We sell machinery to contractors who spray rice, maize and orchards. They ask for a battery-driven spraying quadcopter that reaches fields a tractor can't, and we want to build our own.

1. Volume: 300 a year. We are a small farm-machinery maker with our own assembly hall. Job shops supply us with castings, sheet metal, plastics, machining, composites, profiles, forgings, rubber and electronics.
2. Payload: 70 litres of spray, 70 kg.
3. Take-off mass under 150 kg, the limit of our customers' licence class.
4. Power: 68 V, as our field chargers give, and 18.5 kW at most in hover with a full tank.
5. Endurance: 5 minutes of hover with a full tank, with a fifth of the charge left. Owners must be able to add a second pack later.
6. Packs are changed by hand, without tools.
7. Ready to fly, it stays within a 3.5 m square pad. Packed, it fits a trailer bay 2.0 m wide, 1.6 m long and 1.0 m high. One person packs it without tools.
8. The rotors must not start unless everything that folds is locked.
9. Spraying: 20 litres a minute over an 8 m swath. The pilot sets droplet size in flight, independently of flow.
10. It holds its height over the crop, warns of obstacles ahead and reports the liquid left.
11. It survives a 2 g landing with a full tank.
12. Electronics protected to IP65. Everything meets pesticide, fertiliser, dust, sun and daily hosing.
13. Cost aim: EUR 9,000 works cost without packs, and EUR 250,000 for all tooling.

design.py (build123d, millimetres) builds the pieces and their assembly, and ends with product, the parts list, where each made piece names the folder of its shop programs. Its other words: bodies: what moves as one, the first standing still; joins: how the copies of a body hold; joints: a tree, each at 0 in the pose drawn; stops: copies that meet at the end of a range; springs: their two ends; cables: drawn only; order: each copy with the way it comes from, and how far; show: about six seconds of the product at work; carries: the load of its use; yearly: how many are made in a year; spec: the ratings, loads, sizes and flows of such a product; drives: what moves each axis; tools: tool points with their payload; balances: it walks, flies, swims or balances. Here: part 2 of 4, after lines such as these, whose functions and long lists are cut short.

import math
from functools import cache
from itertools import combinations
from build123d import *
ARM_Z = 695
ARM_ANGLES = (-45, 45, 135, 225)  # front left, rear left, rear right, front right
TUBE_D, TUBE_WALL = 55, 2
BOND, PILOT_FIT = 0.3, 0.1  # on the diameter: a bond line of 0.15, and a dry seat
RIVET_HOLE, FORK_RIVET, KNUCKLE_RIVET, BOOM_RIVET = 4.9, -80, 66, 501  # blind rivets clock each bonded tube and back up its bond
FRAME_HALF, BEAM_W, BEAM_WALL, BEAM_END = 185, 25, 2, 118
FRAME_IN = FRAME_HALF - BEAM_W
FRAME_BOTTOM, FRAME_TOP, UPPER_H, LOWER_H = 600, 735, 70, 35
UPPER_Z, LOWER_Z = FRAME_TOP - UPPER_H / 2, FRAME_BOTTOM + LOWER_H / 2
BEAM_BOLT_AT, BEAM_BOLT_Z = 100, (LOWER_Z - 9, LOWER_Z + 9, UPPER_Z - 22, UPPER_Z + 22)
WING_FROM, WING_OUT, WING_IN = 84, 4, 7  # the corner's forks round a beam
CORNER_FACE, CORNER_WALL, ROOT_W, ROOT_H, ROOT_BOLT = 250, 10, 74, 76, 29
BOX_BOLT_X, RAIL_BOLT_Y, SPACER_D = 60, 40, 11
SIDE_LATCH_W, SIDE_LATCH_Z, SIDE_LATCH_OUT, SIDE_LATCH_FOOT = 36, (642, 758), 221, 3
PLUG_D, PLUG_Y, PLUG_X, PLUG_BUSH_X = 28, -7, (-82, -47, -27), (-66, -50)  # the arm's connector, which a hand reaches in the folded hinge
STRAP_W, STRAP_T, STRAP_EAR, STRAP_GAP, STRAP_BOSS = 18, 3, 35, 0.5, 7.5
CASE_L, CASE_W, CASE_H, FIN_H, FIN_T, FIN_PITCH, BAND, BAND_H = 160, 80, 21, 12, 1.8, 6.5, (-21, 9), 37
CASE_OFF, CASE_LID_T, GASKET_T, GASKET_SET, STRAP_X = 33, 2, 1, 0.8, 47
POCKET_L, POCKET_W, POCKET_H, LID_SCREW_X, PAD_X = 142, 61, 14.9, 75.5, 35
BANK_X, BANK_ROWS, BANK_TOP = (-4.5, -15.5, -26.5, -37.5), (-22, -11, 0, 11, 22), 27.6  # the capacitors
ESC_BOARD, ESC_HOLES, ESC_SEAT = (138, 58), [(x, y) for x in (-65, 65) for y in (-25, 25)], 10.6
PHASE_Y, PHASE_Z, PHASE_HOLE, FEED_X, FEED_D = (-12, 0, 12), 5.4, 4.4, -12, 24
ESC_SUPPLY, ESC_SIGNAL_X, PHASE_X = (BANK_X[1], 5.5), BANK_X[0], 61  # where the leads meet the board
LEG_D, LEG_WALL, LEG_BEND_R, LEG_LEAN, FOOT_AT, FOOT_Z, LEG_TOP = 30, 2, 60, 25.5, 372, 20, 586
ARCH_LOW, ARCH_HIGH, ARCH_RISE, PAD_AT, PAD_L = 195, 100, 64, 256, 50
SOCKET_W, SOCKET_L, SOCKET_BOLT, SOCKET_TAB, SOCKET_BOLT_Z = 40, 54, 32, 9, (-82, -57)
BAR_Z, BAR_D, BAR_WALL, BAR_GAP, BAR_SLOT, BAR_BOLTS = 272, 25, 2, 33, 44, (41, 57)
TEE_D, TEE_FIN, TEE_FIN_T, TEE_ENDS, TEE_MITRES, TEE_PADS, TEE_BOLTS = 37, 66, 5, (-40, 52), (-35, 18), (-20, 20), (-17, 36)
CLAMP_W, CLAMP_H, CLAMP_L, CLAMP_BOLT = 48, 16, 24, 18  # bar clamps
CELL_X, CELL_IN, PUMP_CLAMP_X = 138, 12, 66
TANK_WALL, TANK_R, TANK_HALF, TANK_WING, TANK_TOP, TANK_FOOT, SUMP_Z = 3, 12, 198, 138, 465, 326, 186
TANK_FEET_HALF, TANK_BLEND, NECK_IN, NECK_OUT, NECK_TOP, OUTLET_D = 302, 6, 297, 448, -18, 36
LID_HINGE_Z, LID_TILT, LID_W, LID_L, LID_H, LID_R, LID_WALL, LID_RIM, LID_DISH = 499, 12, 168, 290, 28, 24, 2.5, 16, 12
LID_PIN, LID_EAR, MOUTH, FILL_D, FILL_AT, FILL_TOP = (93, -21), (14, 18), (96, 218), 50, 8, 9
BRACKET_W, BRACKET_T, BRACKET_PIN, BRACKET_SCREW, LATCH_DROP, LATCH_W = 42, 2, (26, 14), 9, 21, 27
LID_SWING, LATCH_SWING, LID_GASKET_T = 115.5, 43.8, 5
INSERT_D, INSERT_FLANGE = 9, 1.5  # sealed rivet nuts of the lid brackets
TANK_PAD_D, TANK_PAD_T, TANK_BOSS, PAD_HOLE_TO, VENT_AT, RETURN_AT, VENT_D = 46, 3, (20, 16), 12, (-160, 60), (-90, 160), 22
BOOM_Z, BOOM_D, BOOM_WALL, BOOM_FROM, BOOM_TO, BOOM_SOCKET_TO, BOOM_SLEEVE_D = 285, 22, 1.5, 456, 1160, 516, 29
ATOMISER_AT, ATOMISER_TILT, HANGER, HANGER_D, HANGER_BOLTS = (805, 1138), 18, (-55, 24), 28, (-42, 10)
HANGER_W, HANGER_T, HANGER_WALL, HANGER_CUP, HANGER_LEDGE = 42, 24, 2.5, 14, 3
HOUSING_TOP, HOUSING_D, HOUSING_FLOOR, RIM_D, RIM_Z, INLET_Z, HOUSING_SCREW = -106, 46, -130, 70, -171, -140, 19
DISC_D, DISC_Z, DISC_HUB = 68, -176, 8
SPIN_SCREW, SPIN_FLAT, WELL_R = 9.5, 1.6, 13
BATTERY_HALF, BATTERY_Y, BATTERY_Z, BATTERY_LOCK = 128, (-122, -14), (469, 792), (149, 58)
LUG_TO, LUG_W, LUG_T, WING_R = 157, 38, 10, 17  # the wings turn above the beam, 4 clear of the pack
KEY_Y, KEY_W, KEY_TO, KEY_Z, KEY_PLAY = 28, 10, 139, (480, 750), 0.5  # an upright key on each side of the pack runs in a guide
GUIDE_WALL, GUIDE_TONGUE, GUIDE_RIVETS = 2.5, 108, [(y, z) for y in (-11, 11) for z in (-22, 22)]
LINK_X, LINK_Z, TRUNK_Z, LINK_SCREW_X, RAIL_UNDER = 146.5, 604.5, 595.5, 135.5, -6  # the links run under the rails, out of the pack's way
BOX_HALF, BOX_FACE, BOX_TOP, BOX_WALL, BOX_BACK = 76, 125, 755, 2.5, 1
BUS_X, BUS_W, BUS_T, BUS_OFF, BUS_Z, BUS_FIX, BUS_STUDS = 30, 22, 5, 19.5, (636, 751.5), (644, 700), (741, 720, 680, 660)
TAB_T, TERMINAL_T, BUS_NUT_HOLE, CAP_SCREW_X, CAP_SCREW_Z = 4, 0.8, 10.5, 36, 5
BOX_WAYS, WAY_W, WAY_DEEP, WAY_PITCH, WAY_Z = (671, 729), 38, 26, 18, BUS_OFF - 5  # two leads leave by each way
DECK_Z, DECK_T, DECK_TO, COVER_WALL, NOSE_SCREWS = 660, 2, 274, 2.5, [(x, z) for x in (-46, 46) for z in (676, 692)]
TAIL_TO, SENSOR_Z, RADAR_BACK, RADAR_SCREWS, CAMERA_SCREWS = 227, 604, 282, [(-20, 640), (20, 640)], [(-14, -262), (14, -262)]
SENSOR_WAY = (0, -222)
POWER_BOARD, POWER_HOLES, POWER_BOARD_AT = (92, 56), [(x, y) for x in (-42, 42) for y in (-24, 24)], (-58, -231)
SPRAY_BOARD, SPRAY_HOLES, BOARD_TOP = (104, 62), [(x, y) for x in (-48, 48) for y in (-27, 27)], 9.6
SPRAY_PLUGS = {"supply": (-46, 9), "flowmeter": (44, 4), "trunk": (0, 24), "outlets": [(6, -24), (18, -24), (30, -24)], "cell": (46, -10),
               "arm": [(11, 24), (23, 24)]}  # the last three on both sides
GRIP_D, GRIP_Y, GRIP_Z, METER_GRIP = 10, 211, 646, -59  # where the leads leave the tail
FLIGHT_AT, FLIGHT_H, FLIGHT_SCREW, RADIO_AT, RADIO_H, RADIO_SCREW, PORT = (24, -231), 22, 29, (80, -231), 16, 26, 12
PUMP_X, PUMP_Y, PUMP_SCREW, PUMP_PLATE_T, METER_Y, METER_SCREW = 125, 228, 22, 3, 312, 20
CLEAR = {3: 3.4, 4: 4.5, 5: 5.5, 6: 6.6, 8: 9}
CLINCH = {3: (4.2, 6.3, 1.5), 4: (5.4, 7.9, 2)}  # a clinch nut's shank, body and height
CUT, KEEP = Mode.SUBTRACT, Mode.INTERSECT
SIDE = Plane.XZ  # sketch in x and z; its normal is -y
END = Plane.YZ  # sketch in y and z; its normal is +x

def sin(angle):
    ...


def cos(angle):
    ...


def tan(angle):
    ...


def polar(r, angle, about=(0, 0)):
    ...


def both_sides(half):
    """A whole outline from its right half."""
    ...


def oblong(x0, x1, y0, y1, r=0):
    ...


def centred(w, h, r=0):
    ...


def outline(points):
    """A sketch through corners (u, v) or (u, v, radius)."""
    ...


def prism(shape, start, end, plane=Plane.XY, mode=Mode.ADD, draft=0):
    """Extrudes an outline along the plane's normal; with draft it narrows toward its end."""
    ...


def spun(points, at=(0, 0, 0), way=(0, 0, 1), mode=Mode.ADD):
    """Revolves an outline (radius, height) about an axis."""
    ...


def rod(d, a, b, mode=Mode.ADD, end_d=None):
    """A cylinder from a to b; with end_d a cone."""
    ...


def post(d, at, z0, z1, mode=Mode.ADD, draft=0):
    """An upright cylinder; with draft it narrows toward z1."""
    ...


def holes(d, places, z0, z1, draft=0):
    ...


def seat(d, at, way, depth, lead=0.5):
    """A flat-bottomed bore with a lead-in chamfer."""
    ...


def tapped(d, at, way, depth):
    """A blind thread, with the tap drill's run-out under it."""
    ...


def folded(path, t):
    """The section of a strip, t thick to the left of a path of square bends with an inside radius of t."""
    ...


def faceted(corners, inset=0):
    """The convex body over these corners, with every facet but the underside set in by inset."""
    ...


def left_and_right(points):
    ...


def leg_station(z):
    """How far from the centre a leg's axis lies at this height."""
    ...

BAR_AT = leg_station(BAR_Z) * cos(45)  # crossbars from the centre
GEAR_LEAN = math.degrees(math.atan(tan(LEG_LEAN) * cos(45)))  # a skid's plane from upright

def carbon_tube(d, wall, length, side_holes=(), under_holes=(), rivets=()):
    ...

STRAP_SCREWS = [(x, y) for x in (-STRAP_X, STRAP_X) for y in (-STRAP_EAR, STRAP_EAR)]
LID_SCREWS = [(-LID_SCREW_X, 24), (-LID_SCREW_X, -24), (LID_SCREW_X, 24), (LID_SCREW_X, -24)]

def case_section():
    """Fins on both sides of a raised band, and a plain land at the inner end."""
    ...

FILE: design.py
def make_controller_case():
    with BuildPart() as case:
        prism(case_section(), -CASE_W / 2, CASE_W / 2, SIDE)
        prism(centred(POCKET_L, POCKET_W, 4.5), 0, ESC_SEAT, mode=CUT)
        ledge = [(POCKET_L / 2 - 11, -POCKET_W / 2, 4.5), (POCKET_L / 2 - 11, -20, 3), (POCKET_L / 2, -20, 4.5), (POCKET_L / 2, 20, 4.5), (POCKET_L / 2 - 11, 20, 3),
                 (POCKET_L / 2 - 11, POCKET_W / 2, 4.5)]
        prism(both_sides(ledge), 0, POCKET_H, mode=CUT)  # the thermal pad lies against this floor
        prism([*both_sides(ledge)[6:], (BAND[1] - 3, -POCKET_W / 2, 4.5), (BAND[1] - 3, POCKET_W / 2, 4.5)], 0, BANK_TOP, mode=CUT)  # room for the capacitors
        prism(oblong(BAND[0] + 3, BAND[1] - 3, -POCKET_W / 2, POCKET_W / 2, 4.5), 0, BAND_H - 4, mode=CUT)
        for at in STRAP_SCREWS:
            tapped(4, (*at, 0), (0, 0, 1), 10)
        for at in LID_SCREWS:
            tapped(3, (*at, 0), (0, 0, 1), 8)
        for at in ESC_HOLES:
            tapped(3, (*at, ESC_SEAT), (0, 0, 1), 8)
        for y in PHASE_Y:
            rod(8, (POCKET_L / 2 - 1, y, PHASE_Z), (CASE_L / 2, y, PHASE_Z), CUT)
    return case.part


def case_cover(t, window):
    with BuildPart() as cover:
        prism(centred(CASE_L, CASE_W, 2), 0, t)
        if window:
            prism(centred(POCKET_L - 2, POCKET_W - 2, 4), 0, t, mode=CUT)
        else:
            post(FEED_D + 3, (FEED_X, 0), 0, t, CUT)
        holes(CLEAR[4], STRAP_SCREWS, 0, t)
        holes(CLEAR[3], LID_SCREWS, 0, t)
    return cover.part


def make_controller_lid():
    return case_cover(CASE_LID_T, False)


def make_controller_gasket():
    return case_cover(GASKET_T, True)


def make_grommet():
    with BuildPart() as grommet:
        r = FEED_D / 2
        spun([(r - 1, -2), (r + 4, -2), (r + 4, 0), (r + 1.5, 0), (r + 1.5, CASE_LID_T), (r + 2.2, CASE_LID_T), (r + 1.5, CASE_LID_T + 2), (r - 1, CASE_LID_T + 2)])
    return grommet.part


def make_lead_seal():
    """Shuts the lid round the three leads, and reaches into the arm tube"""
    r = FEED_D / 2
    with BuildPart() as seal:
        spun([(0, -2), (r + 0.3, -2), (r + 0.8, -12), (r + 2.5, -12), (r + 3, -9), (r + 3, -2), (r + 4, -2), (r + 4, 0), (r + 2.3, 0), (r + 2.3, 2.5), (r + 1, 4), (0, 4)])  # squeezed 14% by the lid
        holes(8, [(ESC_SUPPLY[0] - FEED_X, y) for y in (-ESC_SUPPLY[1], ESC_SUPPLY[1])], -2, 4)
        post(4, (ESC_SIGNAL_X - FEED_X, 0), -2, 4, CUT)
    return seal.part


def make_cord_grip():
    r = GRIP_D / 2
    with BuildPart() as grip:
        spun([(2, DECK_T + 3), (r + 0.8, DECK_T + 3), (r + 0.8, DECK_T), (r, DECK_T), (r, 0), (r + 0.5, 0), (r - 0.5, -3), (2, -3)])
    return grip.part


def make_cable_bush():
    with BuildPart() as bush:
        spun([(3, -9), (4.1, -9), (4.1, 0), (5.2, 0), (5.2, 2), (3.8, 6), (3, 6)])
    return bush.part


def make_phase_socket():
    """Lies under the board, so that the bullet on a motor lead plugs straight in through its bush"""
    with BuildPart() as socket:
        prism(centred(7.2, 2 * (ESC_SEAT - 1.6 - PHASE_Z), 2), -3, 9, END)
        post(PHASE_HOLE - 0.2, (0, 0), 0, ESC_SEAT - PHASE_Z + 0.5)
        seat(6.05, (9, 0, 0), (-1, 0, 0), 10, 0.3)
    return socket.part


def bare_board(size, places, pegs=()):
    with BuildPart() as board:
        prism(centred(*size, 3), 0, 1.6)
        holes(3.2, places, 0, 1.6)
        holes(PHASE_HOLE, pegs, 0, 1.6)
    return board.part


def make_controller_board():
    return bare_board(ESC_BOARD, ESC_HOLES, [(PHASE_X, y) for y in PHASE_Y])


# ---------------------------------------------------------------- landing gear
def leg(angle, z):
    """On a leg's axis at this height: z up the leg, x outward."""
    return Rot(0, 0, angle) * Pos(leg_station(z), 0, z) * Rot(0, -LEG_LEAN, 0)


def leaned(x, z, r=0, lean=LEG_LEAN):
    """A level point (outward, up) in the leg's own x and z."""
    return x * cos(lean) + z * sin(lean), z * cos(lean) - x * sin(lean), r


SKID = Plane((FOOT_AT, 0, FOOT_Z), x_dir=(0, 1, 0), z_dir=(cos(GEAR_LEAN), 0, sin(GEAR_LEAN)))
SKID_HALF = [(ARCH_HIGH, ARCH_RISE), (ARCH_LOW, 0), (FOOT_AT, 0), (leg_station(LEG_TOP) * cos(45), (LEG_TOP - FOOT_Z) / cos(GEAR_LEAN))]
SKID_PATH = [(-x, y) for x, y in SKID_HALF[::-1]] + SKID_HALF
SOCKET_FLOOR = (LEG_TOP - FRAME_BOTTOM) / cos(LEG_LEAN)
FIN_ANGLE = math.degrees(math.atan2(1, -cos(LEG_LEAN)))


def make_skid():
    with BuildLine() as path:
        FilletPolyline(*SKID_PATH, radius=LEG_BEND_R)
    with BuildSketch(Plane(path.line @ 0, z_dir=path.line % 0)) as section:
        Circle(LEG_D / 2)
        Circle(LEG_D / 2 - LEG_WALL, mode=CUT)
    with BuildPart() as skid:
        sweep(section.sketch, path.line)
        for angle in ARM_ANGLES[:2]:
            spot = lambda z, *p: (SKID.location.inverse() * leg(angle, z) * Pos(*p)).position
            rod(CLEAR[5], spot(LEG_TOP, 0, -20, -SOCKET_BOLT), spot(LEG_TOP, 0, 20, -SOCKET_BOLT), CUT)
            for z in TEE_BOLTS:
                rod(CLEAR[5], spot(BAR_Z, -20, 0, z), spot(BAR_Z, 20, 0, z), CUT)
        holes(CLEAR[4], [(-PAD_AT, 0), (PAD_AT, 0)], -20, 20)
    return skid.part


PAD_EAR = 24


def make_foot_pad():
    """Half a rubber shoe; the skid runs along x."""
    with BuildPart() as pad:
        spun([(0, -PAD_L / 2), (FOOT_Z - 2, -PAD_L / 2), (FOOT_Z, 4 - PAD_L / 2), (FOOT_Z, PAD_L / 2 - 4), (FOOT_Z - 2, PAD_L / 2), (0, PAD_L / 2)], way=(1, 0, 0))
        split(bisect_by=Plane.XY)
        prism([(-19, 12), (19, 12), (0, PAD_EAR + 12, 7)], 0, 6)
        prism([(-21, -12, 3), (21, -12, 3), (0, 19, 3)], 0, FOOT_Z + 3)
        prism([(-13, -8, 2), (13, -8, 2), (0, 11.5, 2)], FOOT_Z - 1, FOOT_Z + 3, mode=CUT)
        rod(LEG_D, (-PAD_L, 0, 0), (PAD_L, 0, 0), CUT)
        holes(CLEAR[4], [(0, 0), (0, PAD_EAR)], 0, FOOT_Z)
    return pad.part


def make_leg_socket():
    """Takes the top of a leg, which runs along z; its tab is bolted to the corner's face."""
    half, face, low = SOCKET_W / 2, CORNER_FACE - leg_station(FRAME_BOTTOM), SOCKET_FLOOR - SOCKET_L
    side = [(-half, low), (half, low), (half, -14, 6), leaned(face + SOCKET_TAB, 3, 3.2), leaned(face + SOCKET_TAB, 51, 3), leaned(face, 51), leaned(face, 0),
            (-half, half * tan(LEG_LEAN), 3)]
    with BuildPart() as socket:
        prism(side, -half, half, SIDE)
        relief = leaned(face - 3.2, 0)
        rod(6.4, (relief[0], -half, relief[1]), (relief[0], half, relief[1]), CUT)
        with BuildSketch() as corners:
            Rectangle(60, 60)
            RectangleRounded(SOCKET_W, SOCKET_W, 14, mode=CUT)
        prism(corners.sketch, low, low + 46, mode=CUT)
        seat(LEG_D + 0.2, (0, 0, low), (0, 0, 1), SOCKET_L)
        rod(CLEAR[5], (0, -half, SOCKET_FLOOR - SOCKET_BOLT), (0, half, SOCKET_FLOOR - SOCKET_BOLT), CUT)
        for z in SOCKET_BOLT_Z:
            a, b = (leaned(face + x, z + ARM_Z - FRAME_BOTTOM) for x in (0, SOCKET_TAB))
            rod(CLEAR[8], (a[0], 0, a[1]), (b[0], 0, b[1]), CUT)
    return socket.part


def tee_section():
    with BuildSketch() as section:
        Circle(TEE_D / 2)
        add(outline([(TEE_PADS[0], -19), (-8, -14), (10, -15), (TEE_PADS[1], -12, 2), (TEE_PADS[1], 12, 2), (10, 15), (-8, 14), (TEE_PADS[0], 19)]))
        for side in (1, -1):
            add(Rot(0, 0, side * FIN_ANGLE) * outline(oblong(10, TEE_FIN, -TEE_FIN_T / 2, TEE_FIN_T / 2, 2)))
        Circle(LEG_D / 2 + 0.15, mode=CUT)
    return section.sketch


def make_leg_tee():
    """An extruded sleeve with two gussets, which stand in the slotted ends of the crossbars."""
    with BuildPart() as tee:
        prism(tee_section(), -100, 100)
        for z, mitre, keep in zip(TEE_ENDS, TEE_MITRES, (Keep.TOP, Keep.BOTTOM)):
            split(bisect_by=Plane((0, 0, z), z_dir=(-sin(mitre), 0, cos(mitre))), keep=keep)
        for z in TEE_BOLTS:
            rod(CLEAR[5], (TEE_PADS[0], 0, z), (TEE_PADS[1], 0, z), CUT)
        for side in (1, -1):
            bar, across = Vector(-cos(LEG_LEAN), side, sin(LEG_LEAN)) * cos(45), Vector(polar(TEE_FIN_T / 2, side * FIN_ANGLE + 90))
            for at in BAR_BOLTS:
                rod(CLEAR[5], bar * at - across, bar * at + across, CUT)
    return tee.part


def make_crossbar():
    end = BAR_AT - BAR_GAP
    with BuildPart() as bar:
        rod(BAR_D, (-end, 0, 0), (end, 0, 0))
        rod(BAR_D - 2 * BAR_WALL, (-end, 0, 0), (end, 0, 0), CUT)
        for side in (1, -1):
            prism(oblong(side * (end - BAR_SLOT), side * (end + 10), -TEE_FIN_T / 2 - 0.1, TEE_FIN_T / 2 + 0.1, 2.55), -BAR_D, BAR_D, mode=CUT)
            for at in BAR_BOLTS:
                rod(CLEAR[5], (side * (BAR_AT - at), -BAR_D, 0), (side * (BAR_AT - at), BAR_D, 0), CUT)
    return bar.part


def clamp_section():
    with BuildSketch() as section:
        add(outline(oblong(-CLAMP_W / 2, CLAMP_W / 2, STRAP_GAP, CLAMP_H, 1.5)))
        Circle(BAR_D / 2, mode=CUT)
    return section.sketch


def make_bar_clamp():
    with BuildPart() as clamp:
        prism(clamp_section(), -CLAMP_L / 2, CLAMP_L / 2, END)
        holes(CLEAR[5], [(0, -CLAMP_BOLT), (0, CLAMP_BOLT)], 0, CLAMP_H)
    return clamp.part


# ---------------------------------------------------------------- tank
LID = Pos(NECK_IN - INSERT_FLANGE - BRACKET_PIN[1], 0, LID_HINGE_Z) * Rot(0, LID_TILT, 0) * Pos(LID_PIN[0], 0, -LID_PIN[1])


def neck_top(x):
    return LID.position.Z + NECK_TOP / cos(LID_TILT) - (x - LID.position.X) * tan(LID_TILT)


def on_lid(x, z):
    return (LID * Pos(x, 0, z)).position


TANK_BODY = both_sides([(128, 250, 40), (262, 340, 16), (262, 370, 8), (318, 398, 16), (318, 440, 16), (200, TANK_TOP, 80)])
TANK_FEET = both_sides([(84, 346, 8), (104, TANK_FOOT, 16), (174, TANK_FOOT, 16), (174, 412, 16)])
TANK_WINGS = both_sides([(60, SUMP_Z, 40), (250, 198, 30), (262, 304, 12), (NECK_OUT + 52, 316, 20), (NECK_OUT + 52, 364, 20), (NECK_OUT, 392, 12),
                         (NECK_OUT, neck_top(NECK_OUT), 14),
                         (NECK_IN, neck_top(NECK_IN), 14), (NECK_IN, 455, 6), (200, 438, 20)])
BRACKET_PLACES = [  # x across, y up, z out of the wall: the hinge on the neck's inner wall, the keeper on its outer wall
    Plane((NECK_IN, 0, LID_HINGE_Z - BRACKET_PIN[0]), x_dir=(0, -1, 0), z_dir=(-1, 0, 0)).location,
    Plane((NECK_OUT, 0, on_lid(*LID_PIN).Z - LATCH_DROP - BRACKET_PIN[0]), x_dir=(0, 1, 0), z_dir=(1, 0, 0)).location]
TANK_PADS = [(x, y * (BAR_AT - CELL_IN)) for y in (-1, 1) for x in (-CELL_X, CELL_X)]
TANK_INSERTS = [Rot(0, 0, turn) * place * Pos(x, 0, 0) for turn in (0, 180) for place in BRACKET_PLACES for x in (-BRACKET_SCREW, BRACKET_SCREW)]


@cache
def tank_body(inset=0):
    """The body between the legs, its feet on the load cells, and the wings with the sump and the filler necks."""
    lobes, sides = [], {}
    for points, plane, half in ((TANK_BODY, END, TANK_HALF), (TANK_FEET, SIDE, TANK_FEET_HALF), (TANK_WINGS, SIDE, TANK_WING)):
        section = offset(outline(points).face(), -inset) if inset else points
        with BuildPart() as lobe:
            prism(section, inset - half, half - inset, plane)
            ends = lobe.faces().sort_by(Axis((0, 0, 0), plane.z_dir))
            fillet(ends[0].edges() + ends[-1].edges(), TANK_R - inset)
        lobes.append(lobe.part)
    with BuildPart() as body:
        add(lobes)
        for face in body.faces():
            for edge in face.edges():
                sides.setdefault(edge, []).append(face.normal_at(edge @ 0.5))
        fillet([edge for edge, normals in sides.items() if normals[0].get_angle(normals[-1]) > 2], TANK_BLEND + inset)
    return body.part


def make_tank():
    outside, inside = tank_body(), tank_body(TANK_WALL)
    with BuildPart() as tank:
        add(outside)
        add(inside, mode=CUT)
        for turn in (0, 180):
            prism(centred(*MOUTH, 12), NECK_TOP - 10, NECK_TOP + 1, Plane(Rot(0, 0, turn) * LID), CUT)
        post(OUTLET_D, (0, 0), SUMP_Z - 1, SUMP_Z + 10, CUT)
        holes(VENT_D, [VENT_AT, RETURN_AT], TANK_TOP - 10, TANK_TOP + 1)
        holes(TANK_BOSS[0], TANK_PADS, TANK_FOOT - 1, TANK_FOOT + 6)
        for place in TANK_INSERTS:
            rod(INSERT_D, (place * Pos(0, 0, 1)).position, (place * Pos(0, 0, -8)).position, CUT)
    return tank.part


def make_tank_pad():
    """A closed boss, spin-welded into a foot of the tank: its insert never meets the liquid, and its flange spreads the load cell's push."""
    r, top, rim = TANK_BOSS[0] / 2, TANK_BOSS[1], TANK_PAD_D / 2
    with BuildPart() as pad:
        spun([(4.5, -TANK_PAD_T), (rim, -TANK_PAD_T), (rim, 0), (r, 0), (r, top - 1), (r - 1, top), (0, top), (0, PAD_HOLE_TO), (4.5, PAD_HOLE_TO - 4.5 * tan(20))])
    return pad.part


def make_tank_outlet():
    """Spin-welded into the sump"""
    with BuildPart() as outlet:
        spun([(12, -16), (17, -16), (18, -15), (18, -5, 1), (27, -5), (27, 0), (OUTLET_D / 2, 0), (OUTLET_D / 2, TANK_WALL - 0.5), (OUTLET_D / 2 - 0.5, TANK_WALL), (12, TANK_WALL)])
    return outlet.part


CAP_PLAN = [(-46, -14, 8), (-14, -40, 14), (26, -38, 14), (56, -12, 10), (56, 12, 10), (26, 38, 14), (-14, 40, 14), (-46, 14, 8)]
PLINTH_TOP = FILL_TOP - 5


def make_filler_lid():
    """A dished lid whose skirt sheds spray; the quick-fill mouth stands on a plinth."""
    wall, dish = LID_WALL, (LID_W - 2 * LID_RIM, LID_L - 2 * LID_RIM)
    plinth = lambda w: offset(outline(CAP_PLAN).face(), -w)
    hollow, mouth = plinth(2 + wall), plinth(2)
    with BuildPart() as lid:
        prism(centred(LID_W, LID_L, LID_R), -LID_H, 0, draft=1.5)
        fillet(lid.edges().group_by(Axis.Z)[-1], 3.5)
        prism(centred(LID_W - 2 * wall, LID_L - 2 * wall, LID_R - wall), -LID_H, -wall, mode=CUT, draft=1.5)
        prism(centred(dish[0] + 2 * wall - 0.6, dish[1] + 2 * wall - 0.6, 10 + wall), -wall, -LID_DISH - wall, draft=6)
        prism(centred(*dish, 10), 0, -LID_DISH, mode=CUT, draft=6)
        for y in (-56, 56):
            prism(oblong(-dish[0] / 2 - 0.5, dish[0] / 2 + 0.5, y - 1.1, y + 1.1), -LID_DISH, -LID_DISH + 4, draft=3)
        prism(mouth, -LID_DISH, PLINTH_TOP, draft=3)
        prism(hollow, -LID_DISH - wall, PLINTH_TOP - wall, mode=CUT, draft=3)
        post(FILL_D + 2 * wall, (FILL_AT, 0), PLINTH_TOP - wall, PLINTH_TOP - 9, draft=1)
        post(FILL_D, (FILL_AT, 0), PLINTH_TOP, PLINTH_TOP - 9, CUT, 0.6)
        for side, d in ((1, 4), (-1, 4.2)):
            for y in (1, -1):
                prism(oblong(side * (LID_W / 2 - 1.5), side * (LID_PIN[0] + 6), y * LID_EAR[0], y * LID_EAR[1]), -LID_H, LID_PIN[1] + 6, draft=1)
            rod(d, (side * LID_PIN[0], -20, LID_PIN[1]), (side * LID_PIN[0], 20, LID_PIN[1]), CUT)
        post(5, (-LID_W / 2 + 8, 0), 0, -wall, CUT)  # the cap's tether
    return lid.part


def make_filler_cap():
    """A rubber plug on a tether."""
    peg = -LID_W / 2 + 8
    with BuildPart() as cap:
        prism(CAP_PLAN, PLINTH_TOP, FILL_TOP)
        fillet(cap.edges().group_by(Axis.Z)[-1], 2)
        for x in (FILL_AT - 14, FILL_AT + 14):
            prism(oblong(x - 0.6, x + 0.6, -34, 34), FILL_TOP - 0.6, FILL_TOP, mode=CUT)
        post(FILL_D + 0.8, (FILL_AT, 0), PLINTH_TOP, PLINTH_TOP - 9)
        post(FILL_D - 7, (FILL_AT, 0), PLINTH_TOP, PLINTH_TOP - 9, CUT)
        prism([(-42, PLINTH_TOP), (-42, FILL_TOP - 1), (-52, FILL_TOP - 1), (peg + 6, 17, 8), (peg - 5, 15, 5), (peg - 5, 0), (peg + 4, 0), (peg + 4, 12, 2), (-54, PLINTH_TOP)], -7, 7, SIDE)
        post(5.4, (peg, 0), -7, 0)
    return cap.part


def make_lid_gasket():
    with BuildPart() as gasket:  # soft EPDM foam, pressed from 5 to 3.5 at 25 kPa: 100 N in all
        prism(centred(122, 246, 15.5), 0, LID_GASKET_T)
        prism(centred(111, 235, 10), 0, LID_GASKET_T, mode=CUT)
    return gasket.part


def make_strainer():
    """A mesh basket"""
    with BuildPart() as basket:
        prism(centred(MOUTH[0] + 10, MOUTH[1] + 10, 16), 0, 1)
        prism(centred(MOUTH[0] - 3, MOUTH[1] - 3, 12), 0, -50, draft=3)
        prism(centred(MOUTH[0] - 4.6, MOUTH[1] - 4.6, 11.2), 1, -49.2, mode=CUT, draft=3)
        with Locations((0, 0, -50)), GridLocations(0, 20, 1, 9):
            Box(64, 12, 4, mode=CUT)
    return basket.part


def make_lid_bracket():
    half, (up, out) = BRACKET_W / 2, BRACKET_PIN
    with BuildPart() as bracket:
        prism(folded([(-half, 30), (-half, 0), (half, 0), (half, 30)], BRACKET_T), -40, 40, SIDE)
        prism([(-9, 0), (9, 0), (9, 6, 1), (13, out - 5.2), (up + 5.2, out - 5.2, 5), (up + 5.2, out + 5.2, 5), (-3, out + 5.2, 3), (-9, 12, 3)], -half, half, END, KEEP)
        with BuildSketch() as slots, Locations((-BRACKET_SCREW, 0), (BRACKET_SCREW, 0)):  # they set the gasket's squeeze
            SlotCenterToCenter(2.4, CLEAR[6], rotation=90)
        prism(slots.sketch, 0, BRACKET_T, mode=CUT)
        rod(4, (-half, up, out), (half, up, out), CUT)
    return bracket.part


HOOK = -LATCH_DROP - 2
LATCH_SECTION = [(-9.6, -2.6, 0.8), (-9.6, -4.8, 0.8), (2.2, -9, 2), (2.2, HOOK, 2), (-1.5, HOOK), (-3.2, HOOK + 0.26, 1), (-11, HOOK - 0.3, 1), (-11, HOOK - 3.5, 1), (5, HOOK - 3.5, 2), (15, HOOK - 10, 1),
                 (17, HOOK - 7.5, 1), (6, HOOK + 1, 3), (6, 4, 4), (3.5, 12, 1), (0.5, 12, 1), (-1, 5.2, 2), (-5, 4, 3)]


def make_lid_latch():
    """Hangs from the lid; its ramp draws the lid down, and the keeper's pin rests behind a small hump. A heel meets the lid's skirt, so it cannot swing inward."""
    with BuildPart() as latch:
        prism(LATCH_SECTION, -LATCH_W / 2, LATCH_W / 2, SIDE)
        rod(4.2, (0, -LATCH_W, 0), (0, LATCH_W, 0), CUT)
    return latch.part


PUMP_SCREWS = [(x, PUMP_Y + y) for x in (-PUMP_X, PUMP_X) for y in (-PUMP_SCREW, PUMP_SCREW)]
PUMP_CLAMP_BOLTS = [(x, BAR_AT + y) for x in (-PUMP_CLAMP_X, PUMP_CLAMP_X) for y in (-CLAMP_BOLT, CLAMP_BOLT)]
METER_SCREWS = [(-METER_SCREW, METER_Y), (METER_SCREW, METER_Y)]


def make_pump_plate():
    with BuildPart() as plate:
        prism(both_sides([(PUMP_X - 40, PUMP_Y + 12, 10), (PUMP_X - 14, PUMP_Y - 32, 8), (PUMP_X + 12, PUMP_Y - 32, 5), (PUMP_X + 12, PUMP_Y + 31, 5), (PUMP_X - 16, PUMP_Y + 34, 8),
                          (PUMP_CLAMP_X + 10, METER_Y + 10, 8)]), 0, PUMP_PLATE_T)
        prism(oblong(-50, 50, PUMP_Y + 26, METER_Y - 14, 8), 0, PUMP_PLATE_T, mode=CUT)
        holes(CLEAR[5], PUMP_SCREWS + PUMP_CLAMP_BOLTS + METER_SCREWS, 0, PUMP_PLATE_T)
    return plate.part


# ---------------------------------------------------------------- booms and atomisers
def make_boom_socket():
    """Bolted to a rear tee; the boom runs along x from the leg's axis."""
    start, end, rise = BOOM_FROM - leg_station(BOOM_Z), BOOM_SOCKET_TO - leg_station(BOOM_Z), (BOOM_Z - BAR_Z) / cos(LEG_LEAN)
    level = lambda x, z, r=0: leaned(x, z - rise, r, -LEG_LEAN)
    with BuildPart() as socket:
        prism([level(TEE_PADS[1], TEE_BOLTS[0] - 8), level(TEE_PADS[1] + 19, TEE_BOLTS[0] - 8, 4), (start + 6, -15), (start + 6, 15), (start - 14, 15, 8),
               level(TEE_PADS[1] + 19, TEE_BOLTS[1] + 8, 4), level(TEE_PADS[1], TEE_BOLTS[1] + 8)], -15, 15, SIDE)
        rod(BOOM_SLEEVE_D, (start, 0, 0), (end, 0, 0))
        seat(BOOM_D + BOND, (end, 0, 0), (-1, 0, 0), end - start)
        post(RIVET_HOLE, (BOOM_RIVET - leg_station(BOOM_Z), 0), -BOOM_SLEEVE_D, 0, CUT)
        rod(16, (start - 12, 0, 0), (start, 0, 0), CUT)
        rod(9, (start - 6, -15, 0), (start - 6, 15, 0), CUT)  # cable way
        for z in TEE_BOLTS:
            x, up, _ = level(TEE_PADS[1], z)
            tapped(5, (x, 0, up), (cos(LEG_LEAN), 0, sin(LEG_LEAN)), 13)
    return socket.part


def make_boom_tube():
    return carbon_tube(BOOM_D, BOOM_WALL, BOOM_TO - BOOM_FROM, [(x + at - BOOM_FROM, CLEAR[4], True) for x in ATOMISER_AT for at in HANGER_BOLTS],
                       [(BOOM_RIVET - BOOM_FROM, RIVET_HOLE), *[(x + 1 - BOOM_FROM, 10) for x in ATOMISER_AT]])


ATOMISER = Rot(0, -ATOMISER_TILT, 0)
HOUSING_SCREWS = [(0, -HOUSING_SCREW), (0, HOUSING_SCREW)]


def on_atomiser(z, y=0):
    return (ATOMISER * Pos(0, y, z)).position


def hanger_half(side):
    """Half a shell: a sleeve on the boom, a neck that leans outward, and a cup on the housing. The ribs inside are"""
    tilted = lambda x, z, r=0: leaned(x, z, r, -ATOMISER_TILT)
    (inner, outer), half, wall, cup = HANGER, HANGER_W / 2, HANGER_WALL, HOUSING_TOP + HANGER_CUP
    web = lambda w, low: [(inner + 1 + w, -1), (inner + 1 + w, w - 19, 5.5 - w), tilted(w - half, w - 31, 30 + w), tilted(w - half, low), tilted(half - w, low), (outer - 5 - w, -1)]
    band = lambda w, low, high: [tilted(x, z) for x, z, _ in oblong(-w, w, low, high)]
    face, screw = side * HANGER_T / 2, side * HOUSING_SCREW
    with BuildPart() as sleeve:
        rod(HANGER_D, (inner, 0, 0), (outer, 0, 0))
        prism(oblong(inner, outer, -20, 20), 0, -side * 20, SIDE, KEEP, 0.6)
    with BuildPart() as collar:
        rod(HOUSING_D + 3, on_atomiser(HOUSING_TOP), on_atomiser(cup))
        prism(band(30, HOUSING_TOP - 1, cup), 0, -side * 30, SIDE, KEEP, 0.6)
    with BuildPart() as hollow:
        rod(HOUSING_D - 2, on_atomiser(HOUSING_TOP - 1), on_atomiser(cup))
        prism(band(30, HOUSING_TOP - 2, cup - wall), 0, -side * 30, SIDE, KEEP, 0.6)
        prism(band(5.8, HOUSING_TOP - 1, cup), -side * 30, -screw + side * 4.8, SIDE, CUT, 1)
        prism(web(wall, cup - wall - 3), 0, side * wall - face, SIDE, draft=1)
        for x in (HANGER_BOLTS[0], -20):
            prism(oblong(x - 1, x + 1, -40, 0), -face, 0, SIDE, CUT, 0.6)
    with BuildPart() as shell:
        prism(web(0, cup - 8), 0, -face, SIDE, draft=1)
        fillet([e for e in shell.faces().sort_by(Axis.Y)[-(side > 0)].edges() if cup * cos(ATOMISER_TILT) < e.center().Z < -5], 4)
        add([sleeve.part, collar.part])
        for x in HANGER_BOLTS:
            rod(10, (x, side * 6, 0), (x, side * (HANGER_D / 2 + 0.5), 0), end_d=9.6)
            rod(CLEAR[4], (x, 0, 0), (x, side * 20, 0), CUT, CLEAR[4] + 0.5)
        add(hollow.part, mode=CUT)
        rod(BOOM_D + 0.1, (inner, 0, 0), (outer, 0, 0), CUT)
        prism(band(3.6, HOUSING_TOP + HANGER_LEDGE, cup + 1), -screw + side * 3, -side * 30, SIDE, CUT)  # a ledge for the housing's screw
        rod(3.2, on_atomiser(HOUSING_TOP, screw), on_atomiser(cup, screw), CUT)
    return shell.part


def make_hanger_left_half():
    return hanger_half(1)


def make_hanger_right_half():
    return hanger_half(-1)


def make_boom_plug():
    with BuildPart() as plug:
        spun([(0, 5), (HANGER_D / 2, 5, 3), (HANGER_D / 2, 2), (BOOM_D / 2, 2), (BOOM_D / 2, 0), (BOOM_D / 2 - BOOM_WALL + 0.2, 0), (BOOM_D / 2 - BOOM_WALL + 0.2, -8), (6.5, -8), (6.5, 1), (0, 1)])
    return plug.part

def make_atomiser_housing():
    """The motor sits dry above the floor; liquid enters a well below it and falls on the middle of the disc, which spins under the flared rim."""
    r, rim, wall = HOUSING_D / 2, RIM_D / 2, 2.5
    with BuildPart() as housing:
        spun([(r - wall - 0.4, HOUSING_TOP), (r - 0.6, HOUSING_TOP), (r + 0.4, RIM_Z + 11, 4), (rim - 0.1, RIM_Z + 3, 2), (rim, RIM_Z), (rim - wall, RIM_Z), (rim - wall - 0.1, RIM_Z + 1.5, 0.5),
              (r - wall + 0.4, RIM_Z + 9.5, 5), (r - wall - 0.3, HOUSING_FLOOR - wall, 1), (3, HOUSING_FLOOR - wall), (3, HOUSING_FLOOR), (r - wall - 0.8, HOUSING_FLOOR, 1)])
        spun([(WELL_R, HOUSING_FLOOR - wall), (WELL_R + 2.2, HOUSING_FLOOR - wall), (WELL_R + 1.8, RIM_Z), (WELL_R + 0.4, RIM_Z)])
        for at in HOUSING_SCREWS:
            post(6.4, at, HOUSING_FLOOR, HOUSING_TOP, draft=0.6)
            post(2.45, at, HOUSING_TOP, HOUSING_TOP - 11, CUT, 0.6)
        holes(CLEAR[3], [(0, -SPIN_SCREW), (0, SPIN_SCREW)], HOUSING_FLOOR - wall, HOUSING_FLOOR)
        rod(8, (-r - 2, 0, INLET_Z), (2 - WELL_R, 0, INLET_Z), CUT)
    return housing.part


def make_atomiser_disc():
    """Liquid runs out between the ribs and is thrown off the edge as droplets. A flat in the bore drives it."""
    with BuildPart() as rib:
        prism(oblong(WELL_R + 3, DISC_D / 2 - 0.5, -0.6, 0.6), DISC_Z + 2, DISC_Z + 4)
    with BuildPart() as disc:
        spun([(2.05, DISC_Z), (DISC_D / 2, DISC_Z), (DISC_D / 2, DISC_Z + 2), (5.4, DISC_Z + 2, 1), (5, DISC_Z + DISC_HUB), (2.2, DISC_Z + DISC_HUB)])
        prism(oblong(SPIN_FLAT + 0.05, 4, -2.5, 2.5), DISC_Z, DISC_Z + DISC_HUB, draft=0.7)
        with PolarLocations(0, 24):
            add(rib.part)
    return disc.part


# ---------------------------------------------------------------- battery well, decks and covers
BOX_DEPTH = FRAME_IN - BOX_FACE
BOX_BOLTS = [(x, z) for z in (UPPER_Z, LOWER_Z) for x in (-BOX_BOLT_X, BOX_BOLT_X)]


def make_power_box():
    """The well's end wall: it carries a battery socket and hides its bus bars. y is the height, z points into the well."""
    w, panel = BOX_WALL, BOX_DEPTH - BOX_WALL
    with BuildPart() as box:
        prism(oblong(-BOX_HALF, BOX_HALF, FRAME_BOTTOM, BOX_TOP, 6), BOX_BACK, BOX_DEPTH, draft=1)
        fillet(box.edges().group_by(Axis.Z)[-1], 2)
        prism(oblong(w - BOX_HALF, BOX_HALF - w, FRAME_BOTTOM + w, BOX_TOP - w, 6 - w), BOX_BACK, panel, mode=CUT, draft=1)
        for at in BOX_BOLTS:
            post(17, at, panel, BOX_BACK, draft=1)
            post(12, at, BOX_DEPTH, BOX_BACK + 3, CUT, 1)
            post(CLEAR[5], at, BOX_BACK, BOX_BACK + 3, CUT)
        for at in [(x, y) for x in (-BUS_X, BUS_X) for y in BUS_FIX]:
            post(10, at, panel, BUS_OFF + BUS_T, draft=1)
            post(5, at, BUS_OFF + BUS_T, panel, CUT)  # for a heat-set insert
        for x0, x1, y0, y1, deep in [(-41, 41, 745, 765, 22), *[(s * 70, s * 82, y - WAY_W / 2, y + WAY_W / 2, WAY_DEEP) for s in (1, -1) for y in BOX_WAYS]]:  # socket and cable ways
            prism(oblong(x0, x1, y0, y1), 0, deep, mode=CUT, draft=3)
    return box.part


def make_power_box_back():
    """Keeps fingers, spray and the beams off the bus bars"""
    with BuildPart() as back:
        prism(oblong(-BOX_HALF, BOX_HALF, FRAME_BOTTOM, BOX_TOP, 6), 0, BOX_BACK)
        holes(CLEAR[5], BOX_BOLTS, 0, BOX_BACK)
    return back.part


def make_bus_bar():
    with BuildPart() as bar:
        prism(oblong(-BUS_W / 2, BUS_W / 2, *BUS_Z, 3), 0, BUS_T)
        holes(CLEAR[4], [(0, y) for y in BUS_FIX], 0, BUS_T)
        holes(5, [(0, y) for y in BUS_STUDS[1:]], 0, BUS_T)
        post(BUS_NUT_HOLE, (0, BUS_STUDS[0]), 0, BUS_T, CUT)
    return bar.part


def make_socket_cap():
    """Screwed over the rear socket while its bay is empty, so that it takes a tool to bare the blades."""
    with BuildPart() as cap:
        prism(centred(97, 39, 8), 1, 21, draft=0.6)
        chamfer(cap.edges().group_by(Axis.Z)[-1], 1.5)
        prism(centred(90.4, 32.2, 5), 1, 18, mode=CUT, draft=0.6)
        for x in (-CAP_SCREW_X, CAP_SCREW_X):
            rod(CLEAR[3], (x, -10, CAP_SCREW_Z), (x, -25, CAP_SCREW_Z), CUT)
    return cap.part


def make_battery_rail():
    """Each pack's side lug sits on one of its pads and is screwed down; y along the beam, z up from its middle."""
    pad = [(FRAME_IN, 72, 1), (BATTERY_HALF + 3, 68, 4), (BATTERY_HALF + 3, 48, 4), (FRAME_IN - 17, 33, 6), (FRAME_IN - 4, 31, 6)]
    with BuildPart() as rail:
        prism([*pad, *[(x, -y, r) for x, y, r in pad[::-1]]], RAIL_UNDER, LOWER_H / 2)
        for side in (1, -1):
            post(8, (BATTERY_LOCK[0], side * BATTERY_LOCK[1]), RAIL_UNDER, LOWER_H / 2, CUT)
            tapped(4, (LINK_SCREW_X, side * BATTERY_LOCK[1], RAIL_UNDER), (0, 0, 1), 9)
            tapped(5, (FRAME_IN, side * RAIL_BOLT_Y, 0), (-1, 0, 0), 11)
    return rail.part


def guide_section():
    """A groove for each bay's key, and between them a tongue on which a pack that is turned round cannot go down."""
    w, floor, lip = GUIDE_WALL, KEY_TO + KEY_PLAY, BATTERY_HALF + 1.5
    near, far = (KEY_Y + side * (KEY_W / 2 + KEY_PLAY) for side in (-1, 1))
    half = [(FRAME_IN, KEY_Y + w / 2, 0.5), (floor + w, KEY_Y + w / 2, 1), (floor + w, far + w, 1), (lip, far + w, 1), (lip, far, 1), (floor, far, 0.5), (floor, near, 0.5),
            (lip, near, 1), (lip, near - w, 1), (floor + w, near - w, 1), (floor + w, KEY_Y - w / 2, 1), (FRAME_IN - 3, KEY_Y - w / 2, 2), (FRAME_IN - 3, w / 2, 2),
            (GUIDE_TONGUE + w, w / 2, 1), (GUIDE_TONGUE + w, 10, 1), (GUIDE_TONGUE, 10, 1)]
    return outline([*half, *[(x, -y, r) for x, y, r in half[::-1]]])


def make_battery_guide():
    """Riveted inside an upper side beam."""
    with BuildPart() as guide:
        prism(guide_section(), -UPPER_H / 2, UPPER_H / 2)
        for y, z in GUIDE_RIVETS:
            rod(RIVET_HOLE, (FRAME_IN, y, z), (FRAME_IN - 3, y, z), CUT)
    return guide.part


DECK_STANDOFFS = [(POWER_BOARD_AT[0] + x, POWER_BOARD_AT[1] + y) for x, y in POWER_HOLES]
MODULE_SCREWS = [(at[0], at[1] + side * far) for at, far in ((FLIGHT_AT, FLIGHT_SCREW), (RADIO_AT, RADIO_SCREW)) for side in (1, -1)]


def make_nose_deck():
    with BuildPart() as deck:
        prism(folded([(-DECK_TO, 700), (-DECK_TO, DECK_Z), (-FRAME_HALF, DECK_Z), (-FRAME_HALF, 712)], DECK_T), -110, 110, END)
        prism(both_sides([(54, -DECK_TO), (54, -267, 1), (98, -265, 3), (108, -258, 3), (108, -195, 4), (72, -195, 2), (72, -FRAME_HALF)]), DECK_Z, 720, mode=KEEP)
        holes(4.2, DECK_STANDOFFS, DECK_Z, DECK_Z + DECK_T)
        holes(CLINCH[3][0], MODULE_SCREWS, DECK_Z, DECK_Z + DECK_T)
        for x, z in NOSE_SCREWS:
            rod(CLINCH[4][0], (x, -DECK_TO, z), (x, DECK_T - DECK_TO, z), CUT)
        for x, z in BOX_BOLTS[:2]:
            rod(CLEAR[5], (x, -FRAME_HALF, z), (x, -FRAME_HALF - DECK_T, z), CUT)
    return deck.part


GRIPS = [(side * x, GRIP_Y) for x, _ in (*SPRAY_PLUGS["outlets"], SPRAY_PLUGS["cell"]) for side in (1, -1)] + [(METER_GRIP, GRIP_Y)]


def make_tail_deck():
    """Carries the spray board."""
    back = FRAME_HALF + DECK_T
    with BuildPart() as deck:
        prism(folded([(FRAME_HALF, UPPER_Z + 33), (FRAME_HALF, GRIP_Z), (TAIL_TO - 1, GRIP_Z), (TAIL_TO - 1, GRIP_Z + 15)], DECK_T), -70, 70, END)
        holes(GRIP_D, GRIPS, GRIP_Z, GRIP_Z + DECK_T)
        for d, spots in ((4.2, [(x, UPPER_Z + y) for x, y in SPRAY_HOLES]), (CLEAR[5], BOX_BOLTS[:2])):
            for x, z in spots:
                rod(d, (x, FRAME_HALF, z), (x, back, z), CUT)
    return deck.part


def make_sensor_bracket():
    with BuildPart() as bracket:
        prism(folded([(-RADAR_BACK, 652), (-RADAR_BACK, SENSOR_Z), (-FRAME_HALF, SENSOR_Z), (-FRAME_HALF, 630)], DECK_T), -80, 80, END)
        prism(both_sides([(30, -RADAR_BACK), (30, -250, 10), (72, -200, 6), (72, -FRAME_HALF)]), SENSOR_Z, 660, mode=KEEP)
        holes(CLEAR[4], CAMERA_SCREWS, SENSOR_Z, SENSOR_Z + DECK_T)
        post(FEED_D + 3, SENSOR_WAY, SENSOR_Z, SENSOR_Z + DECK_T, CUT)
        for x, z in RADAR_SCREWS:
            rod(CLEAR[4], (x, -RADAR_BACK, z), (x, DECK_T - RADAR_BACK, z), CUT)
        for x, z in BOX_BOLTS[2:]:
            rod(CLEAR[5], (x, -FRAME_HALF, z), (x, -FRAME_HALF - DECK_T, z), CUT)
    return bracket.part


def make_power_board():
    return bare_board(POWER_BOARD, POWER_HOLES)


def make_spray_board():
    return bare_board(SPRAY_BOARD, SPRAY_HOLES)


NOSE = left_and_right([(66, -316, 752), (68, -325, 727), (60, -291, 658), (134, -286, 741), (134, -289, 716), (125, -258, 657), (148, -218, 655), (149, -218, 748),
                       (82, -201, 790), (150, -150, 653), (152, -150, 752), (84, -150, 795)])
NOSE_CHEEK = [(69, -313, 756), (78, -310, 756), (80, -182, 801), (98, -182, 801), (78, -150, 803), (100, -150, 803), (124, -232, 764), (134, -150, 773),
              (50, -300, 735), (115, -260, 720), (46, -150, 765), (120, -150, 730)]
NOSE_RIM = both_sides([(70, -196), (76, -163), (128, -163), (146, -206), (200, -206), (200, 0)])
TAIL = left_and_right([(64, 110, 761), (88, 110, 760), (132, 110, 743), (128, 110, 660), (60, 198, 760), (84, 196, 758), (123, 196, 738), (116, 196, 663),  # its roof passes under the head of a second pack
                       (66, TAIL_TO + COVER_WALL, 742), (80, TAIL_TO + COVER_WALL, 726), (74, TAIL_TO + COVER_WALL, 664)])


@cache
def nose_body(inset=0):
    """The faceted nose with its two raised cheeks, less the radar's recess."""
    lobes = [faceted(NOSE, inset), *[faceted([(side * x, y, z) for x, y, z in NOSE_CHEEK], inset) for side in (1, -1)]]
    with BuildPart() as body:
        add(lobes)
        prism(oblong(-59 - inset, 59 + inset, 600, 706 + inset, 4 + inset), 345, DECK_TO + COVER_WALL - inset, SIDE, CUT, 3)
    return body.part


def nose_back():
    """What lies behind the nose cover's rim."""
    with BuildPart() as back:
        prism(NOSE_RIM, 500, 900)
    return back.part


def make_nose_cover():
    outside, inside, back, sunk = nose_body(), nose_body(COVER_WALL), nose_back(), faceted(NOSE, 1)
    with BuildPart() as panels:  # shallow panels in the chin
        for side in (1, -1):
            prism([(side * 82, 664, 3), (side * 112, 664, 3), (side * 116, 698, 4), (side * 82, 698, 4)], 330, 250, SIDE, draft=2)
        add(sunk, mode=CUT)
    with BuildPart() as cover:
        add(outside)
        add([inside, back, panels.part], mode=CUT)
        for x, z in NOSE_SCREWS:
            rod(CLEAR[4], (x, -DECK_TO, z), (x, -DECK_TO - COVER_WALL, z), CUT)
    return cover.part


def tail_front():
    """What lies ahead of the tail cover's rim: the socket, the beam and the corners."""
    with BuildPart() as front:
        prism(both_sides([(200, 0), (200, 130), (60, 130), (52, 168)]), 500, 900)
        prism([(0, 500), (193, 500), (193, 738), (0, 744)], -200, 200, END)
    return front.part


def make_tail_cover():
    outside, inside, front, sunk = faceted(TAIL), faceted(TAIL, COVER_WALL), tail_front(), faceted(TAIL, 1)
    with BuildPart() as panels:  # a shallow panel in each shoulder
        for side in (1, -1):
            prism([(side * x, z) for x, z in ((96, 749), (113, 739), (119, 750), (102, 760))], -TAIL_TO, -170, SIDE, draft=2)
        add(sunk, mode=CUT)
    with BuildPart() as cover:
        add(outside)
        add([inside, front, panels.part], mode=CUT)
        for x, z in BOX_BOLTS[:2]:
            rod(CLEAR[5], (x, TAIL_TO, z), (x, TAIL_TO + COVER_WALL, z), CUT)
    return cover.part


# ---------------------------------------------------------------- bought units, to their outer sizes
BATTERY_MID, RAIL_TOP, SOCKET_H, HANDLE_PEG = sum(BATTERY_Y) / 2, FRAME_BOTTOM + LOWER_H, 8, 108


def make_battery():
    (front, back), (low, high), half = BATTERY_Y, BATTERY_Z, BATTERY_HALF
    plan = lambda w: both_sides([(half - 10 - w, front + w, 4), (half - w, front + 10 + w, 4), (half - w, back - 8 - w, 4), (half - 8 - w, back - w, 4)])
    with BuildPart() as pack:
        prism(plan(1.5), low, high - 34)
        fillet(pack.edges().group_by(Axis.Z)[0], 3)
        prism(plan(0), high - 34, high + 6)
        chamfer(pack.edges().group_by(Axis.Z)[-1], 3)
        prism(outline(plan(-1)) - outline(plan(1)), high - 11, high - 9.5, mode=CUT)  # the seam of its lid
        prism([(-98, high + 7), (-80, high - 8), (80, high - 8), (98, high + 7)], -front + 1, -back - 1, SIDE, CUT)
        prism([(front + 6, BOX_TOP + SOCKET_H), (front + 6, high - 2, 3), (front - 18, high + 2, 6), (-190, high - 6, 5), (-190, BOX_TOP + SOCKET_H)], -64, 64, END)  # head, over the socket
        rod(24, (-44, -164, high - 3), (44, -164, high - 3))  # a ribbed barrel on the head
        for x in (-36, 24, 36):
            rod(28, (x - 1.5, -164, high - 3), (x + 1.5, -164, high - 3))
        prism(oblong(-38, 38, -152, -134), BOX_TOP, BOX_TOP + 19, mode=CUT)
        with Locations((0, front + 1.5, (low + high) / 2 - 18)), GridLocations(16, 0, 14, 1):
            Box(4, 5, 270, mode=CUT)
        for x in (-HANDLE_PEG, HANDLE_PEG):
            tapped(5, (x, BATTERY_MID - 12, high + 6), (0, 0, -1), 10)
        for side in (1, -1):
            prism(oblong(side * (half - 4), side * LUG_TO, -BATTERY_LOCK[1] - LUG_W / 2, -BATTERY_LOCK[1] + LUG_W / 2, 2), RAIL_TOP, RAIL_TOP + LUG_T)
            key = lambda to, w: outline(oblong(side * (half - 4), side * to, -KEY_Y - w / 2, -KEY_Y + w / 2))
            prism(key(KEY_TO, KEY_W), KEY_Z[0] + 30, KEY_Z[1])
            loft([(Pos(0, 0, KEY_Z[0]) * key(half + 2, 1.5)).face(), (Pos(0, 0, KEY_Z[0] + 30) * key(KEY_TO, KEY_W)).face()])  # its point finds the groove
            post(CLEAR[8], (side * BATTERY_LOCK[0], -BATTERY_LOCK[1]), RAIL_TOP, RAIL_TOP + LUG_T, CUT)
            prism(oblong(BATTERY_MID - 34, BATTERY_MID + 34, 690, 754, 12), side * (half - 4), side * half, END, CUT)
    return pack.part


def make_battery_grille():
    with BuildPart() as grille:
        prism(centred(68.08, 64.08, 12), 0, 3.5)
        with Locations((0, 0, 3.5)), GridLocations(19, 17, 3, 3):
            Box(14, 12, 4, mode=CUT)
    return grille.part


def make_battery_handle():
    top = BATTERY_Z[1] + 6
    half = [(118, top), (118, top + 4, 1), (96, top + 6, 10), (46, top + 36, 70)]
    inner = [(42, top + 27, 64), (94, top)]
    with BuildPart() as handle:
        prism([*half, *[(-p[0], *p[1:]) for p in half[::-1]], *[(-p[0], *p[1:]) for p in inner[::-1]], *inner], -12, 12, SIDE)
        for x in (-HANDLE_PEG, HANDLE_PEG):
            post(CLEAR[5], (x, 0), top, top + 12, CUT)
            post(10.5, (x, 0), top + 3, top + 12, CUT)
    return handle.part


def make_battery_screw():
    neck = FRAME_TOP - RAIL_TOP - LUG_T
    with BuildPart() as screw:
        spun([(0, -20), (3, -20), (4, -19), (4, 0), (7, 0), (7, 3), (4.5, 6), (4.5, neck + 4), (0, neck + 4)])
        prism(both_sides([(4, neck), (WING_R, neck + 12, 4), (WING_R, neck + 28, 5), (0, neck + 22, 8)]), -3, 3, END)
    return screw.part


def make_link_clip():
    """Holds a link and the CAN trunk under a rail"""
    under = LOWER_Z + RAIL_UNDER
    with BuildPart() as clip:
        prism([(LINK_SCREW_X - 4.5, under), (LINK_X + 7, under), (LINK_X + 7, TRUNK_Z - 4, 6), (LINK_X - 7, TRUNK_Z - 4, 6), (LINK_X - 7, under - 2), (LINK_SCREW_X - 4.5, under - 2)], -5, 5, SIDE)
        for d, z in ((10.2, LINK_Z), (4.2, TRUNK_Z)):
            rod(d, (LINK_X, -5, z), (LINK_X, 5, z), CUT)
        post(CLEAR[4], (LINK_SCREW_X, 0), under - 2, under, CUT)
    return clip.part


CAP_THREADS = [(x, BOX_TOP + CAP_SCREW_Z, 33) for x in (-CAP_SCREW_X, CAP_SCREW_X)]


def make_battery_socket():
    """In the power box's own axes. Its groove slides on to the box's wall, which takes the pull of the pack off the tabs."""
    under = BOX_TOP - BOX_WALL - 0.4
    with BuildPart() as socket:
        prism(oblong(-45, 45, 1, 33, 5), -BOX_TOP, -BOX_TOP - SOCKET_H, SIDE)
        prism(oblong(-39.5, 39.5, under, BOX_TOP), BOX_BACK, 21.5)
        prism(oblong(-47, 47, under - 3, under), BOX_BACK, BUS_OFF - 0.5)
        with Locations((0, BOX_TOP + SOCKET_H + 4, 17)), GridLocations(6, 0, 12, 1):
            Box(1.6, 10, 14)
        for x in (-BUS_X, BUS_X):
            prism(oblong(x - BUS_W / 2, x + BUS_W / 2, BUS_STUDS[0] - 9, under), BUS_OFF - TAB_T, BUS_OFF)
            post(CLEAR[8], (x, BUS_STUDS[0]), 0, BUS_OFF, CUT)
        for at in CAP_THREADS:
            tapped(3, at, (0, 0, -1), 8)
    return socket.part


def make_bus_nut():
    with BuildPart() as nut:
        spun([(4, -1.4), (BUS_NUT_HOLE / 2 + 0.02, -1.4), (BUS_NUT_HOLE / 2 + 0.02, 0), (6.35, 0), (6.35, 5.5), (4, 5.5)])
    return nut.part


def branch_terminal(barrel, length):
    """A ring under a socket's screw, with a barrel that points along x"""
    with BuildPart() as terminal:
        prism(oblong(-7.5, 14, -7.5, 7.5, 7), 0, TERMINAL_T)
        rod(barrel, (11.5, 0, 1), (11.5 + length, 0, 1))
        post(8.4, (0, 0), 0, TERMINAL_T, CUT)
    return terminal.part


def make_branch_fuse():
    return branch_terminal(9, 22)


def make_branch_lug():
    return branch_terminal(5, 8)


def make_box_grommet():
    """Slides into a cable way of the power box, and the back shuts it in."""
    way = lambda w: both_sides([(WAY_W / 2 + w, BOX_BACK), (WAY_W / 2 + w - WAY_DEEP * tan(3), WAY_DEEP + w)])
    with BuildPart() as grommet:
        prism(way(0.1), -3, 3, END)
        for side in (1, -1):
            prism(way(1.2), side * (BOX_WALL / 2 + 0.2), side * 3, END)
        for d, y in ((10, -WAY_PITCH / 2), (8, WAY_PITCH / 2)):
            rod(d, (-3, y, WAY_Z), (3, y, WAY_Z), CUT)
    return grommet.part


def make_arm_socket():
    """From the hinge's station. It is slim enough to be threaded out through the corner on its finished harness"""
    back, face, _ = PLUG_X
    with BuildPart() as socket:
        spun([(0, back), (PLUG_D / 2, back, 2), (PLUG_D / 2, face), (11.5, face), (11, face - 0.5), (11, face - 14), (0, face - 14)], (0, PLUG_Y, 0), (1, 0, 0))
        prism(oblong(PLUG_Y - 1.5, PLUG_Y + 1.5, 9, 12), face - 14, face - 1, END)  # key
    return socket.part


def make_arm_plug():
    _, face, back = PLUG_X
    with BuildPart() as plug:
        spun([(0, face - 13.5), (10.4, face - 13.5), (10.95, face - 13), (10.95, face), (PLUG_D / 2, face), (PLUG_D / 2, back, 2), (0, back)], (0, PLUG_Y, 0), (1, 0, 0))
        prism(oblong(PLUG_Y - 1.6, PLUG_Y + 1.6, 8.9, 12), face - 14, face, END, CUT)
    return plug.part


def make_plug_bush():
    with BuildPart() as bush:
        for d, y, mode in ((TUBE_D - 2 * TUBE_WALL + 0.4, 0, Mode.ADD), (PLUG_D - 0.4, PLUG_Y, CUT)):
            rod(d, (PLUG_BUSH_X[0], y, 0), (PLUG_BUSH_X[1], y, 0), mode)
    return bush.part


def make_blind_rivet():
    with BuildPart() as rivet:
        spun([(0, -7.5), (RIVET_HOLE / 2, -7.5), (RIVET_HOLE / 2, 0), (4.75, 0), (4.75, 0.4), (2, 1.3), (1.4, 1.3), (1.4, 0.6), (0, 0.6)])
    return rivet.part


def make_side_latch():
    """An upright draw latch on a corner's side; y from its bolts."""
    face, out, (low, high), half = FRAME_HALF + WING_OUT, SIDE_LATCH_OUT, SIDE_LATCH_Z, SIDE_LATCH_W / 2
    grip = lambda w: [(face + 10 - w, low + w, 0), (out - 2 - w, low + w, 10), (out + 1 - w, low + 40, 90), (out - 9 - w, high - 34, 90), (out - 8 - w, high + w, 0), (face + 18 - w, high + w, 0)]
    with BuildPart() as latch:
        prism(grip(0), -half, half, SIDE)
        prism(grip(2), 2 - half, half - 2, SIDE, CUT)
        prism(both_sides([(9, FRAME_BOTTOM + 1, 4), (9, low - 6), (15, low + 2), (15, low + 28, 3)]), face, face + SIDE_LATCH_FOOT, END)
        for side in (1, -1):
            prism([(face, low + 4), (face + 24, low + 6, 6), (face + 24, low + 22, 6), (face, low + 25)], side * 13, side * 15, SIDE)
        rod(6, (face + 18, -half - 1, low + 14), (face + 18, half + 1, low + 14))
        for z in BEAM_BOLT_Z[:2]:
            rod(CLEAR[5], (face, 0, z), (face + SIDE_LATCH_FOOT, 0, z), CUT)
    return latch.part


def make_side_latch_catch():
    face, high, half = FRAME_HALF + WING_OUT, SIDE_LATCH_Z[1], SIDE_LATCH_W / 2 - 2
    with BuildPart() as catch:
        prism([(face + 3, high - 36, 1), (face + 8, high - 36, 1), (face + 16, high - 16, 4), (face + 20, high + 2, 2), (face + 7, high + 1, 3), (face + 8, high - 16, 6)], -half, half, SIDE)
    return catch.part


def make_ring_lug():
    with BuildPart() as lug:
        prism(oblong(-6, 16, -6, 6, 4), 0, 2)
        rod(10, (13, 0, 5), (26, 0, 5))
        post(5.3, (0, 0), 0, 2, CUT)
    return lug.part


def make_antenna():
    with BuildPart() as antenna:
        spun([(0, 0), (18, 0), (18, 6), (17, 8), (14.5, 57, 4), (0, 57)])
        tapped(5, (0, 0, 0), (0, 0, 1), 10)
    return antenna.part


def make_front_radar():
    with BuildPart() as radar:
        prism(centred(78, 66, 5), 0, 20)
        fillet(radar.edges().group_by(Axis.Z)[-1], 2)
        prism(centred(68, 56, 3), 20, 22, draft=20)
        for x, z in RADAR_SCREWS:
            tapped(4, (x, z - 658, 0), (0, 0, 1), 8)
    return radar.part


CAMERA, LAMP_X = Pos(0, -296, 596) * Rot(112, 0, 0), 33  # z looks ahead and down


def make_camera():
    with BuildPart() as camera:
        prism(centred(106, 38, 18), 0, 26)
        fillet(camera.edges().group_by(Axis.Z)[-1], 3)
        post(20, (0, 0), 26, 31)
        post(13, (0, 0), 29, 31, CUT)
        holes(19, [(-LAMP_X, 0), (LAMP_X, 0)], 23, 26)
    return camera.part


def make_lamp_lens():
    with BuildPart() as lens:
        spun([(0, 0), (9.5, 0), (9.5, 3), (6, 4.6, 6), (0, 4.6)])
    return lens.part
